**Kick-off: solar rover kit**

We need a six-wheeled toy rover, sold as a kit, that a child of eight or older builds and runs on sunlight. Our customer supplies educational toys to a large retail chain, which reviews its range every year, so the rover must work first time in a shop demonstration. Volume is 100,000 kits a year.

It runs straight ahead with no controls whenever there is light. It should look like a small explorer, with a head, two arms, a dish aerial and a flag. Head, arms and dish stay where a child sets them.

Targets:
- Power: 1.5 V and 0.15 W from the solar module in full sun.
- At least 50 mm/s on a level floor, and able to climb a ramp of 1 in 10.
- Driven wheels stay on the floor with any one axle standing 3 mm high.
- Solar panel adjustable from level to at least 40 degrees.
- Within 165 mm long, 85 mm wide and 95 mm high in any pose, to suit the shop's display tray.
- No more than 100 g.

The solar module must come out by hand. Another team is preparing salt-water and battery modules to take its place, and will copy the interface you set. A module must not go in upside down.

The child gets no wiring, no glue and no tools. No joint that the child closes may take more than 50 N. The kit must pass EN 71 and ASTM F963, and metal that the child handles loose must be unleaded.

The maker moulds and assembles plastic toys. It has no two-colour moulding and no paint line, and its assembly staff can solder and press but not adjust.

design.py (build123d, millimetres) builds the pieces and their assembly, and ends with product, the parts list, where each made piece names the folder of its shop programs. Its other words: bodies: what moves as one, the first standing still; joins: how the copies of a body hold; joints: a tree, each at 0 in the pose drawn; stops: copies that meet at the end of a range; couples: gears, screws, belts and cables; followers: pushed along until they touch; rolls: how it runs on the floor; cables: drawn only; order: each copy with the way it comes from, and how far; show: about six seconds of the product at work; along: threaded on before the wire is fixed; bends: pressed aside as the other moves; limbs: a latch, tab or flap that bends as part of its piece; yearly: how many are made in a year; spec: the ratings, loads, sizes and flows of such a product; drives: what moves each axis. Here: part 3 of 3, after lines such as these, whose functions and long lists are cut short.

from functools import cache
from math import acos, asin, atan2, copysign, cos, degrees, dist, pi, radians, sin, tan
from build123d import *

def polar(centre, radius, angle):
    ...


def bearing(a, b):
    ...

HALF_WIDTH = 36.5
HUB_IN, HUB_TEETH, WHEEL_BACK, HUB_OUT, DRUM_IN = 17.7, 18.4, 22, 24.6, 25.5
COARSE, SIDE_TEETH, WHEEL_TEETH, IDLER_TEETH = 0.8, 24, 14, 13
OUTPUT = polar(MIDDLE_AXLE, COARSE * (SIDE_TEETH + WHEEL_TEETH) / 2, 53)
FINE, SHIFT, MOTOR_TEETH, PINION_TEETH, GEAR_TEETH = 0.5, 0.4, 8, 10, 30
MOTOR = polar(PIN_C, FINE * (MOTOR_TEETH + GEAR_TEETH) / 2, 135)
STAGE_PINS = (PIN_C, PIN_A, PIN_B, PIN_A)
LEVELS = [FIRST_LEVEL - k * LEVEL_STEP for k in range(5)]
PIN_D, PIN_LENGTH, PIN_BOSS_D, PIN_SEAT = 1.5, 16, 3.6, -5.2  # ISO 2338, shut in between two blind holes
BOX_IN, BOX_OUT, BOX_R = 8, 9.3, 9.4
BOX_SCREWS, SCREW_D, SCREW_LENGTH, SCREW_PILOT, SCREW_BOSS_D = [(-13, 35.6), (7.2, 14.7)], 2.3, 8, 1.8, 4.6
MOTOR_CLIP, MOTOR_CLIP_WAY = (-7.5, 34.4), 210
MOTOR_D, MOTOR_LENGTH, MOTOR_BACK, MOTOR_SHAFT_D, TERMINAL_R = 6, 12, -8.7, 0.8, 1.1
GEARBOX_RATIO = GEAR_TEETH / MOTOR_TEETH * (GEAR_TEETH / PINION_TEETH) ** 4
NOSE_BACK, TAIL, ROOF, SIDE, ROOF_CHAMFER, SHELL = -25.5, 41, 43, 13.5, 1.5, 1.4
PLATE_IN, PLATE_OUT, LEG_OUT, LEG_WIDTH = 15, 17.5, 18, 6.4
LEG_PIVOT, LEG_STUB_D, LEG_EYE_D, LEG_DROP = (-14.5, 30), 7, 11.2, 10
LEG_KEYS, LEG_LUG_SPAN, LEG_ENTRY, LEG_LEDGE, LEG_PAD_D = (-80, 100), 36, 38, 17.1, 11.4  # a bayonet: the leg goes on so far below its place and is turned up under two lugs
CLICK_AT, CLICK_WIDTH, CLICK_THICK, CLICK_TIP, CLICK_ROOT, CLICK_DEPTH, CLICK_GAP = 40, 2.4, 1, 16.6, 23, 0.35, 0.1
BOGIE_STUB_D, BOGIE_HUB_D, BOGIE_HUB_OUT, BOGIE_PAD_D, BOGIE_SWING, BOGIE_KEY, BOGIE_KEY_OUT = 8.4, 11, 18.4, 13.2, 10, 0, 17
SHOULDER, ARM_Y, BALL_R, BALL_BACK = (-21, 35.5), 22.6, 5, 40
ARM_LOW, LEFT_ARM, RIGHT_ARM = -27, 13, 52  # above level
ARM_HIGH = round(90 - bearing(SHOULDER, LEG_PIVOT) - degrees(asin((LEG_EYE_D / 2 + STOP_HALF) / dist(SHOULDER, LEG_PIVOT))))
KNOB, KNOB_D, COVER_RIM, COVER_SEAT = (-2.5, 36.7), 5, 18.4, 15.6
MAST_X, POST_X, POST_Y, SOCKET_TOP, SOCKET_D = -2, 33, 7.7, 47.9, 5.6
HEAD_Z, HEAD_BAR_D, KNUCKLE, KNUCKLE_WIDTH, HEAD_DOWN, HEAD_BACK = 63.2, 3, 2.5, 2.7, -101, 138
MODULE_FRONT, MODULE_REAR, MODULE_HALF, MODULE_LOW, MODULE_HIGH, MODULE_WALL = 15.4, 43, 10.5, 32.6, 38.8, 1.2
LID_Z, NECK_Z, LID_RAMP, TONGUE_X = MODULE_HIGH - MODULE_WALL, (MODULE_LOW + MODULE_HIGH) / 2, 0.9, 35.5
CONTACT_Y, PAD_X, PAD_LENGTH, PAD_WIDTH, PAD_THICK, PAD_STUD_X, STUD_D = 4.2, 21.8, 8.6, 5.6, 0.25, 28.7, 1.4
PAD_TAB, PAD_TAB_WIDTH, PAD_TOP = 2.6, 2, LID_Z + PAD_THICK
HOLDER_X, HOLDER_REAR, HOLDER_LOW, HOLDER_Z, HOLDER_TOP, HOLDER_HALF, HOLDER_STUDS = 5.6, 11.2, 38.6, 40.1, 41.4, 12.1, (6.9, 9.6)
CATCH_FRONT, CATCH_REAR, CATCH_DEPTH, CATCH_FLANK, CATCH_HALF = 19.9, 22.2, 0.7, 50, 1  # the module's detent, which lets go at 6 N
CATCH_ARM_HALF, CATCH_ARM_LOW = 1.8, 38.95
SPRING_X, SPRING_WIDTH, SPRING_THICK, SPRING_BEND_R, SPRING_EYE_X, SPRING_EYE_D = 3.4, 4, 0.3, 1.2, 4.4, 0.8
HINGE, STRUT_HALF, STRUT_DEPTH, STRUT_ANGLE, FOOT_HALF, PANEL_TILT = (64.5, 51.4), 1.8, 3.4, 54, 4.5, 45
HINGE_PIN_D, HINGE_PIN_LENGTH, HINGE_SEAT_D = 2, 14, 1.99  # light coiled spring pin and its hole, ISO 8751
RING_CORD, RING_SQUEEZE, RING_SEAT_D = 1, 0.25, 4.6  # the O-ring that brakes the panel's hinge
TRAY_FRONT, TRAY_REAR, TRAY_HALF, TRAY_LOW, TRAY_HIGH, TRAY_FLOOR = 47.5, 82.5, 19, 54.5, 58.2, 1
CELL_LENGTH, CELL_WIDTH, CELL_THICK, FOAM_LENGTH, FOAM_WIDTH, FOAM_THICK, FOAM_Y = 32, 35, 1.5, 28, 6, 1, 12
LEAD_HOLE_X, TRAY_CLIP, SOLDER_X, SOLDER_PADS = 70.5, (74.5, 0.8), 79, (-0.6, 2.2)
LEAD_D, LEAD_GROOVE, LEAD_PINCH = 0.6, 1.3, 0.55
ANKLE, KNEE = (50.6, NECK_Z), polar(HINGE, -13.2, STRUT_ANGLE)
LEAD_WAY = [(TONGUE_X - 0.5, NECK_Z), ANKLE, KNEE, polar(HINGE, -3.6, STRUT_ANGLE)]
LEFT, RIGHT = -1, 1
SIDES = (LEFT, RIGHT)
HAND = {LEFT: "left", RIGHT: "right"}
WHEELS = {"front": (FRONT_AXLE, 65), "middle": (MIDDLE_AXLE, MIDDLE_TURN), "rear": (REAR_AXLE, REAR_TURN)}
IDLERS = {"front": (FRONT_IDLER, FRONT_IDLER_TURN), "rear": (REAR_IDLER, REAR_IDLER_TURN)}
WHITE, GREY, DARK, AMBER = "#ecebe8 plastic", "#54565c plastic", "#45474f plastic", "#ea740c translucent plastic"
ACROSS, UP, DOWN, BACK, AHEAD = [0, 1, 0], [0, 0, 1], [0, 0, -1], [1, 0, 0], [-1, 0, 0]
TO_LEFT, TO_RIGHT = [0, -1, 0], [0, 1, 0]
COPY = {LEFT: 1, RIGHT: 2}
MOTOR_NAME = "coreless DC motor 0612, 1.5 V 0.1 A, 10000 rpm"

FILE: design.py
MOTOR_RPM, MOTOR_TORQUE, MOTOR_STALL, EFFICIENCY = 10000, 0.00005, 0.00012, 0.6  # N m, at what the panel gives
ARM_LIFT = {LEFT: LEFT_ARM, RIGHT: RIGHT_ARM}


def made(name, material, finish):
    return {name: {"folder": name.lower().replace(" ", "_"), "material": material, "finish": finish}}


def point(at, y=0):
    return [at[0], y, at[1]]


def hinge(name, on, at, axis=ACROSS, **more):
    return {"name": name, "type": "hinge", "on": on, "moves": name, "at": at, "axis": axis, **more}


def put(*copies, way=None, travel=30):
    return {"put": list(copies), **({"from": way, "travel": travel} if way else {})}


def along_arm(side):
    return [-cos(radians(ARM_LIFT[side])), 0, sin(radians(ARM_LIFT[side]))]


pieces = {
    "Motor": {"bought": MOTOR_NAME, "finish": "steel", "grams": 1.1},
    "Motor rotor": {"bought": MOTOR_NAME, "finish": "steel", "grams": 0.3},
    "Solar panel": {"bought": "solar panel 1.5 V 100 mA, 32 x 35", "finish": "#4a4f9a plastic", "grams": 3},
    "Gear pin": {"bought": f"ISO2338 {PIN_D}x{PIN_LENGTH}"},
    "Hinge pin": {"bought": f"coiled spring pin, light duty, ISO 8751, {HINGE_PIN_D} x {HINGE_PIN_LENGTH}", "finish": "steel", "grams": 0.15},
    "Friction ring": {"bought": f"ORING {HINGE_PIN_D}x{RING_CORD}"},
    "Screw": {"bought": f"TAPPING {SCREW_D}x{SCREW_LENGTH}"},
    **made("Hex shaft", "mild steel S235", "zinc steel"),  # unleaded: the child handles it loose
    **made("Contact spring", "phosphor bronze", "nickel"),
    **made("Contact pad", "brass C260", "nickel"),
    **made("Foam strip", "foam", "black foam"),
    **made("Wheel", "ABS", DARK),
}
for names, material, finish in (
    (("Chassis left", "Chassis right", "Nose", "Gearbox case", "Gearbox lid", "Contact holder"), "ABS", GREY),
    (("Module base", "Module lid", "Strut", "Tray"), "ABS", DARK),
    (("Side panel left", "Side panel right", "Canopy", "Eye lens"), "PC", AMBER),
    (("Deck", "Bogie left", "Bogie right", "Leg left", "Leg right", "Shoulder cover left", "Shoulder cover right", "Shoulder left", "Shoulder right", "Head", "Dish", "Flag", "Collar"), "ABS", WHITE),
    (("Motor pinion", "Compound gear", "Final gear", "Side gear", "Idler", "Forearm", "Mast", "Dish post"), "acetal (POM)", WHITE),
):
    for name in names:
        pieces.update(made(name, material, finish))
pieces["Contact spring"]["flexible"] = True
for name in ("Contact holder", "Module lid", "Eye lens"):
    pieces[name]["set"] = True  # their studs are heat staked

bodies = {
    "frame": ["Chassis right-1"],
    "output": ["Hex shaft-1", "Final gear-1", "Side gear-1", "Side gear-2"],
    **{f"stage {k}": [f"Compound gear-{k}"] for k in (1, 2, 3, 4)},
    "rotor": ["Motor rotor-1", "Motor pinion-1"],
    "mast": ["Mast-1"],
    "head": ["Head-1", "Eye lens-1", "Eye lens-2"],
    "dish": ["Dish post-1", "Dish-1"],
    "module": ["Module base-1", "Module lid-1", "Contact pad-1", "Contact pad-2", "Strut-1", "Friction ring-1"],
    "panel": ["Tray-1", "Hinge pin-1", "Foam strip-1", "Foam strip-2", "Solar panel-1"],
}
joints = [
    hinge("output", "frame", point(OUTPUT)),
    *[hinge(f"stage {k + 1}", "frame", point(at, -LEVELS[k])) for k, at in enumerate(STAGE_PINS)],
    hinge("rotor", "frame", point(MOTOR)),
    hinge("mast", "frame", [MAST_X, 0, SOCKET_TOP], UP, holds_by=["Mast-1", "Deck-1"]),
    hinge("head", "mast", [MAST_X, 0, HEAD_Z], range=[HEAD_DOWN, HEAD_BACK], holds_by=["Head-1", "Mast-1"]),
    hinge("dish", "frame", [POST_X, -POST_Y, SOCKET_TOP], UP, holds_by=["Dish post-1", "Deck-1"]),
    {"name": "module", "type": "slide", "on": "frame", "moves": "module", "at": [TAIL, 0, NECK_Z], "axis": BACK, "range": [0, TAIL - MODULE_FRONT + 2], "comes_out": True,
     "holds_by": ["Contact holder-1", "Module lid-1"]},
    hinge("panel", "module", point(HINGE), range=[0, PANEL_TILT], holds_by=["Friction ring-1", "Tray-1"]),
]
couples = [
    {"follows": "stage 4", "drive": "output", "ratio": -GEAR_TEETH / PINION_TEETH, "between": ["Compound gear-4", "Final gear-1"]},
    *[{"follows": f"stage {k}", "drive": f"stage {k + 1}", "ratio": -GEAR_TEETH / PINION_TEETH, "between": [f"Compound gear-{k}", f"Compound gear-{k + 1}"]} for k in (3, 2, 1)],
    {"follows": "rotor", "drive": "stage 1", "ratio": -GEAR_TEETH / MOTOR_TEETH, "between": ["Motor pinion-1", "Compound gear-1"]},
]
stops = [
    *[{"joint": "head", "at": end, "between": ["Head-1", copy]} for end, copy in ((HEAD_DOWN, "Canopy-1"), (HEAD_BACK, "Deck-1"))],
    *[{"joint": "panel", "at": end, "between": ["Tray-1", "Strut-1"]} for end in (0, PANEL_TILT)],
    {"joint": "module", "at": 0, "between": ["Module base-1", "Chassis left-1"]},
]
joins = [
    ["Chassis left-1", "Chassis right-1", "press"],
    ["Motor-1", "Gearbox case-1", "press"],
    ["Motor pinion-1", "Motor rotor-1", "press"],
    *[[f"Gear pin-{k}", "Gearbox case-1", "press"] for k in (1, 2, 3)],
    ["Mast-1", "Deck-1", "snap"],
    ["Head-1", "Mast-1", "snap"],
    ["Dish post-1", "Deck-1", "snap"],
    ["Dish-1", "Dish post-1", "press"],
    ["Flag-1", "Deck-1", "press"],
    ["Module lid-1", "Module base-1", "press"],
    ["Hinge pin-1", "Tray-1", "press"],
]
limbs = [{"name": "detent", "of": "Contact holder-1", "box": [[HOLDER_REAR + 0.1, -CATCH_ARM_HALF - 0.1, LID_Z], [CATCH_REAR + 1, CATCH_ARM_HALF + 0.1, HOLDER_TOP]],
          "at": [HOLDER_REAR, 0, HOLDER_Z], "axis": TO_LEFT, "range": [0, 5]}]
followers = [{"joint": "detent", "between": ["detent", "Module lid-1"], "toward": -1}]
tyres, side_steps = [], []

for side in SIDES:
    hand, n, out = HAND[side], COPY[side], [0, side, 0]
    chassis, leg, bogie, shoulder, cover = (f"{name} {hand}-1" for name in ("Chassis", "Leg", "Bogie", "Shoulder", "Shoulder cover"))
    wheels = {name: f"Wheel-{3 * n - 2 + k}" for k, name in enumerate(WHEELS)}
    idlers = {name: 2 * n - 1 + k for k, name in enumerate(IDLERS)}
    collars = [f"Collar-{k}" for k in idlers.values()]
    arm_range = [ARM_LOW - ARM_LIFT[side], ARM_HIGH - ARM_LIFT[side]]
    bodies.update({f"{hand} leg": [leg], f"{hand} bogie": [bogie, *collars], f"{hand} shoulder": [shoulder], f"{hand} claw": [f"Forearm-{n}"]})
    joints += [
        # The legs stay where they are set, so that they and their wheels weigh the nose down: the body is the rocker, and the bogies follow the ground.
        hinge(f"{hand} leg", "frame", point(LEG_PIVOT, side * PLATE_IN), range=[-LEG_DROP, 0], holds_by=[leg, cover], lifted=True),
        hinge(f"{hand} bogie", "frame", point(OUTPUT, side * PLATE_IN), range=[-BOGIE_SWING, BOGIE_SWING], holds_by="load", lifted=True),
        hinge(f"{hand} shoulder", "frame", point(SHOULDER, side * SIDE), range=arm_range, holds_by=[shoulder, chassis]),
        hinge(f"{hand} claw", f"{hand} shoulder", point(SHOULDER, side * ARM_Y), along_arm(side), holds_by=[f"Forearm-{n}", shoulder]),
    ]
    stops += [
        *[{"joint": f"{hand} leg", "at": end, "between": [leg, copy]} for end, copy in ((-LEG_DROP, cover), (0, chassis))],
        *[{"joint": f"{hand} bogie", "at": end, "between": [bogie, chassis]} for end in (-BOGIE_SWING, BOGIE_SWING)],
        {"joint": f"{hand} shoulder", "at": arm_range[0], "between": [f"Forearm-{n}", wheels["front"]]},
        {"joint": f"{hand} shoulder", "at": arm_range[1], "between": [shoulder, leg]},
    ]
    finger, (low, high) = polar(LEG_PIVOT, (LEG_EYE_D + CLICK_THICK) / 2 + CLICK_GAP, CLICK_AT), sorted((-side * COVER_SEAT, -side * CLICK_ROOT))
    limbs.append({"name": f"{hand} click", "of": cover, "box": [[finger[0] - 1.4, finger[1] - 1.4, low], [finger[0] + 1.4, finger[1] + 1.4, high]],
                  "at": point(finger, side * CLICK_ROOT), "axis": point(polar((0, 0), side, CLICK_AT + 90)), "range": [0, 4]})
    followers.append({"joint": f"{hand} click", "between": [f"{hand} click", leg], "toward": -1})
    for name, copy in wheels.items():
        bodies[f"{hand} {name} wheel"] = [copy]
        joints.append(hinge(f"{hand} {name} wheel", f"{hand} leg" if name == "front" else f"{hand} bogie", point(WHEELS[name][0], side * WHEEL_BACK)))
        joins.append([copy, leg if name == "front" else bogie, "snap"])
        tyres.append([f"{hand} {name} wheel", copy])
    for name, k in idlers.items():
        bodies[f"{hand} {name} idler"] = [f"Idler-{k}"]
        joints.append(hinge(f"{hand} {name} idler", f"{hand} bogie", point(IDLERS[name][0], side * PLATE_OUT)))
        joins.append([f"Collar-{k}", bogie, "press"])
    front_idler, rear_idler = (f"Idler-{k}" for k in idlers.values())
    couples += [
        {"follows": f"{hand} middle wheel", "drive": "output", "ratio": -SIDE_TEETH / WHEEL_TEETH, "between": [wheels["middle"], f"Side gear-{n}"], "planet": True},
        {"follows": f"{hand} front idler", "drive": "output", "ratio": -SIDE_TEETH / IDLER_TEETH, "between": [front_idler, f"Side gear-{n}"], "planet": True},
        {"follows": f"{hand} rear idler", "drive": f"{hand} front idler", "ratio": -1, "between": [rear_idler, front_idler]},
        {"follows": f"{hand} rear wheel", "drive": f"{hand} rear idler", "ratio": -IDLER_TEETH / WHEEL_TEETH, "between": [wheels["rear"], rear_idler]},
    ]
    joins += [
        *[[copy, chassis, "press"] for copy in ("Contact holder-1", "Nose-1", "Canopy-1", "Deck-1", f"Side panel {hand}-1", cover)],
        *[[copy, chassis, "snap"] for copy in (bogie, shoulder)],
        [f"Side gear-{n}", "Hex shaft-1", "press"],
        [f"Forearm-{n}", shoulder, "snap"],
        [f"Eye lens-{n}", "Head-1", "stake"],
        [f"Contact spring-{n}", "Contact holder-1", "stake"],
        [f"Contact pad-{n}", "Module lid-1", "stake"],
        [f"Foam strip-{n}", "Tray-1", "glue"],
        [f"Foam strip-{n}", "Solar panel-1", "glue"],
    ]
    side_steps += [
        {"group": f"{hand} bogie", "steps": [put(bogie), put(front_idler, way=out), put(rear_idler, way=out), put(*collars, way=out)]},
        put(f"@{hand} bogie", way=out),
        put(f"Side gear-{n}", way=out),
        {**put(leg, way=out), "turn": {"at": point(LEG_PIVOT), "axis": ACROSS, "angle": -LEG_ENTRY}},
        put(shoulder, way=out),
        put(cover, way=out),
        put(f"Forearm-{n}", way=along_arm(side)),
        put(*wheels.values(), way=out),
    ]


def motor_lead(side, finish):
    """From a contact spring's solder eye, over the gearbox and down its right side, through the clip to the motor."""
    lane, outside, downhill = 2.15 + 0.35 * side, BOX_OUT + 1.1, point(polar((0, 0), 1, MOTOR_CLIP_WAY))
    clip = polar(MOTOR_CLIP, side * LEAD_D / 2, MOTOR_CLIP_WAY + 90)
    run = [([SPRING_EYE_X, side * CONTACT_Y, HOLDER_Z + LEAD_D / 2], AHEAD), ([lane, side * CONTACT_Y + 2.6, ROOF - 2.1], ACROSS), ([lane, BOX_IN, ROOF - 2.1], ACROSS),
           (point(polar(clip, -8.4, MOTOR_CLIP_WAY + 4), outside + 0.4), downhill), (point(clip, outside), downhill),
           ([MOTOR[0] + 2.4, outside + 1, MOTOR[1] - side * TERMINAL_R], AHEAD), ([MOTOR[0], 0.3 - MOTOR_BACK, MOTOR[1] - side * TERMINAL_R], TO_LEFT)]
    return {"d": LEAD_D, "finish": finish, "through": [["frame", at, way] for at, way in run]}


def panel_lead(side, finish):
    """From the panel's solder pad through the tray's clip and floor, down the strut's groove and on to a contact pad's tab."""
    lane, slope, downhill = 0.5 + 0.35 * side, bearing(ANKLE, KNEE), point(polar((0, 0), -1, STRUT_ANGLE))
    level, abreast = TRAY_LOW + TRAY_FLOOR + FOAM_THICK / 2, TRAY_CLIP[1] + side * LEAD_D / 2
    return {"d": LEAD_D, "finish": finish, "through": [
        ["panel", [SOLDER_X, SOLDER_PADS[side == RIGHT], level], AHEAD],
        ["panel", [TRAY_CLIP[0], abreast, level], AHEAD],
        ["panel", [LEAD_HOLE_X + 1.7, abreast, level], AHEAD],
        ["panel", [LEAD_HOLE_X - 0.4, abreast + 0.4, TRAY_LOW - 1.2], DOWN],
        ["module", [66, 3 + 0.35 * side, 46.4], AHEAD],
        ["module", point(polar(HINGE, -6.8, STRUT_ANGLE), lane + 2.2), downhill],
        ["module", point(polar(HINGE, -11, STRUT_ANGLE), lane), downhill],
        ["module", point(polar(ANKLE, 3, slope), lane), point(polar((0, 0), -1, slope))],
        ["module", point(polar(ANKLE, -1.5, 0), lane), AHEAD],
        ["module", point(LEAD_WAY[0], lane), AHEAD],
        ["module", [PAD_X + PAD_LENGTH + PAD_TAB / 2, side * CONTACT_Y, LID_Z - LEAD_D / 2], AHEAD]]}


product = {
    "name": "Six-wheeled solar rover kit",
    "yearly": 100000,
    "pieces": pieces,
    "bodies": bodies,
    # Among the press fits, the hinge pin grips by its own spring, and the gear pins are shut in at both ends as well
    "joins": joins,
    "joints": joints,
    "stops": stops,
    "couples": couples,
    "limbs": limbs,
    "followers": followers,
    "bends": [[f"Contact spring-{n}", "Module lid-1"] for n in (1, 2)],
    # 304 to 1: 9 mN m at 33 rpm, and 22 stalled. Nothing controls it: it runs one way while the panel is lit
    "drives": [{"joint": "output", "by": ["Motor-1", "Motor rotor-1"], "rated": MOTOR_TORQUE * GEARBOX_RATIO * EFFICIENCY, "peak": MOTOR_STALL * GEARBOX_RATIO * EFFICIENCY,
                "speed": MOTOR_RPM * 6 / GEARBOX_RATIO}],
    "rolls": {"along": AHEAD, "wheels": tyres, "driven_by": "left middle wheel"},
    # One rail: the panel, 1.5 V and 100 mA, by two 30 AWG leads to the module's pads; from there by the springs and two more leads to the motor.
    # There is no driver, sensor, brake or fuse: shorted, the panel gives 0.1 A. The module is the switch: drawn back, its lid lifts both springs off the pads.
    # The keeled module is the plug. The factory solders the leads to the loose springs and pads, stakes these afterwards, and presses the leads into their clips.
    "cables": [lead(side, finish) for lead in (panel_lead, motor_lead) for side, finish in ((LEFT, "black rubber"), (RIGHT, "red plastic"))],
    # The module slides out, and a wheel comes off when its barbs are pinched. Deck and covers pull off their pegs, which bares the other barbs.
    # The factory builds the module and closes the body; an anvil through the pot's floor backs the motor's shaft while the pinion goes on. The builder does the rest.
    "order": [
        {"group": "gearbox", "steps": [
            put("Gearbox case-1"), put("Motor-1", "Motor rotor-1", way=TO_LEFT), put("Motor pinion-1", way=TO_LEFT), put("Gear pin-1", "Gear pin-2", "Gear pin-3", way=TO_LEFT),
            put("Final gear-1", way=TO_LEFT), *[put(f"Compound gear-{k}", way=TO_LEFT) for k in (4, 3, 2, 1)], put("Gearbox lid-1", way=TO_LEFT), put("Screw-1", "Screw-2", way=TO_LEFT)]},
        {"group": "contacts", "steps": [put("Contact holder-1"), put("Contact spring-1", "Contact spring-2", way=DOWN)]},
        put("Chassis right-1"), put("@gearbox", way=TO_LEFT, travel=40), put("@contacts", way=TO_LEFT), put("Chassis left-1", way=TO_LEFT),
        put("Nose-1", way=AHEAD), put("Side panel left-1", way=TO_LEFT), put("Side panel right-1", way=TO_RIGHT), put("Deck-1", way=UP), put("Canopy-1", way=UP),
        put("Hex shaft-1", way=TO_LEFT, travel=40), *side_steps,
        {"group": "head", "steps": [put("Head-1"), put("Eye lens-1", "Eye lens-2", way=AHEAD)]},
        put("Mast-1", way=UP), put("@head", way=BACK, travel=12),
        {"group": "dish", "steps": [put("Dish post-1"), put("Dish-1", way=TO_LEFT)]},
        put("@dish", way=UP), put("Flag-1", way=UP),
        {"group": "panel", "steps": [put("Tray-1"), put("Foam strip-1", "Foam strip-2", way=UP), put("Solar panel-1", way=UP)]},
        {"group": "lid", "steps": [put("Module lid-1"), put("Contact pad-1", "Contact pad-2", way=DOWN)]},
        {"group": "module", "steps": [
            put("Module base-1"), put("Strut-1", way=UP), put("Friction ring-1", way=TO_LEFT), put("@panel", way=UP), put("Hinge pin-1", way=TO_LEFT), put("@lid", way=UP)]},
        put("@module", way=BACK, travel=32),
    ],
    "show": [
        {"move": {"module": 14, "panel": 35, "dish": -90, "mast": 40, "head": 20}, "seconds": 1},
        {"move": {"module": 0, "left shoulder": 50, "right shoulder": -55, "left claw": 90, "right claw": 90, "mast": -30, "head": -15}, "seconds": 1},
        {"move": {"output": 500}, "seconds": 3, "steady": True},
        {"move": {"left shoulder": 0, "right shoulder": 0, "left claw": 0, "right claw": 0, "mast": 0, "head": 0, "dish": 0, "panel": 0}, "seconds": 1},
    ],
    "spec": {"size": [None, 2 * HALF_WIDTH, 82], "volts": 1.5, "watts": 0.15, "grams": 77},
}
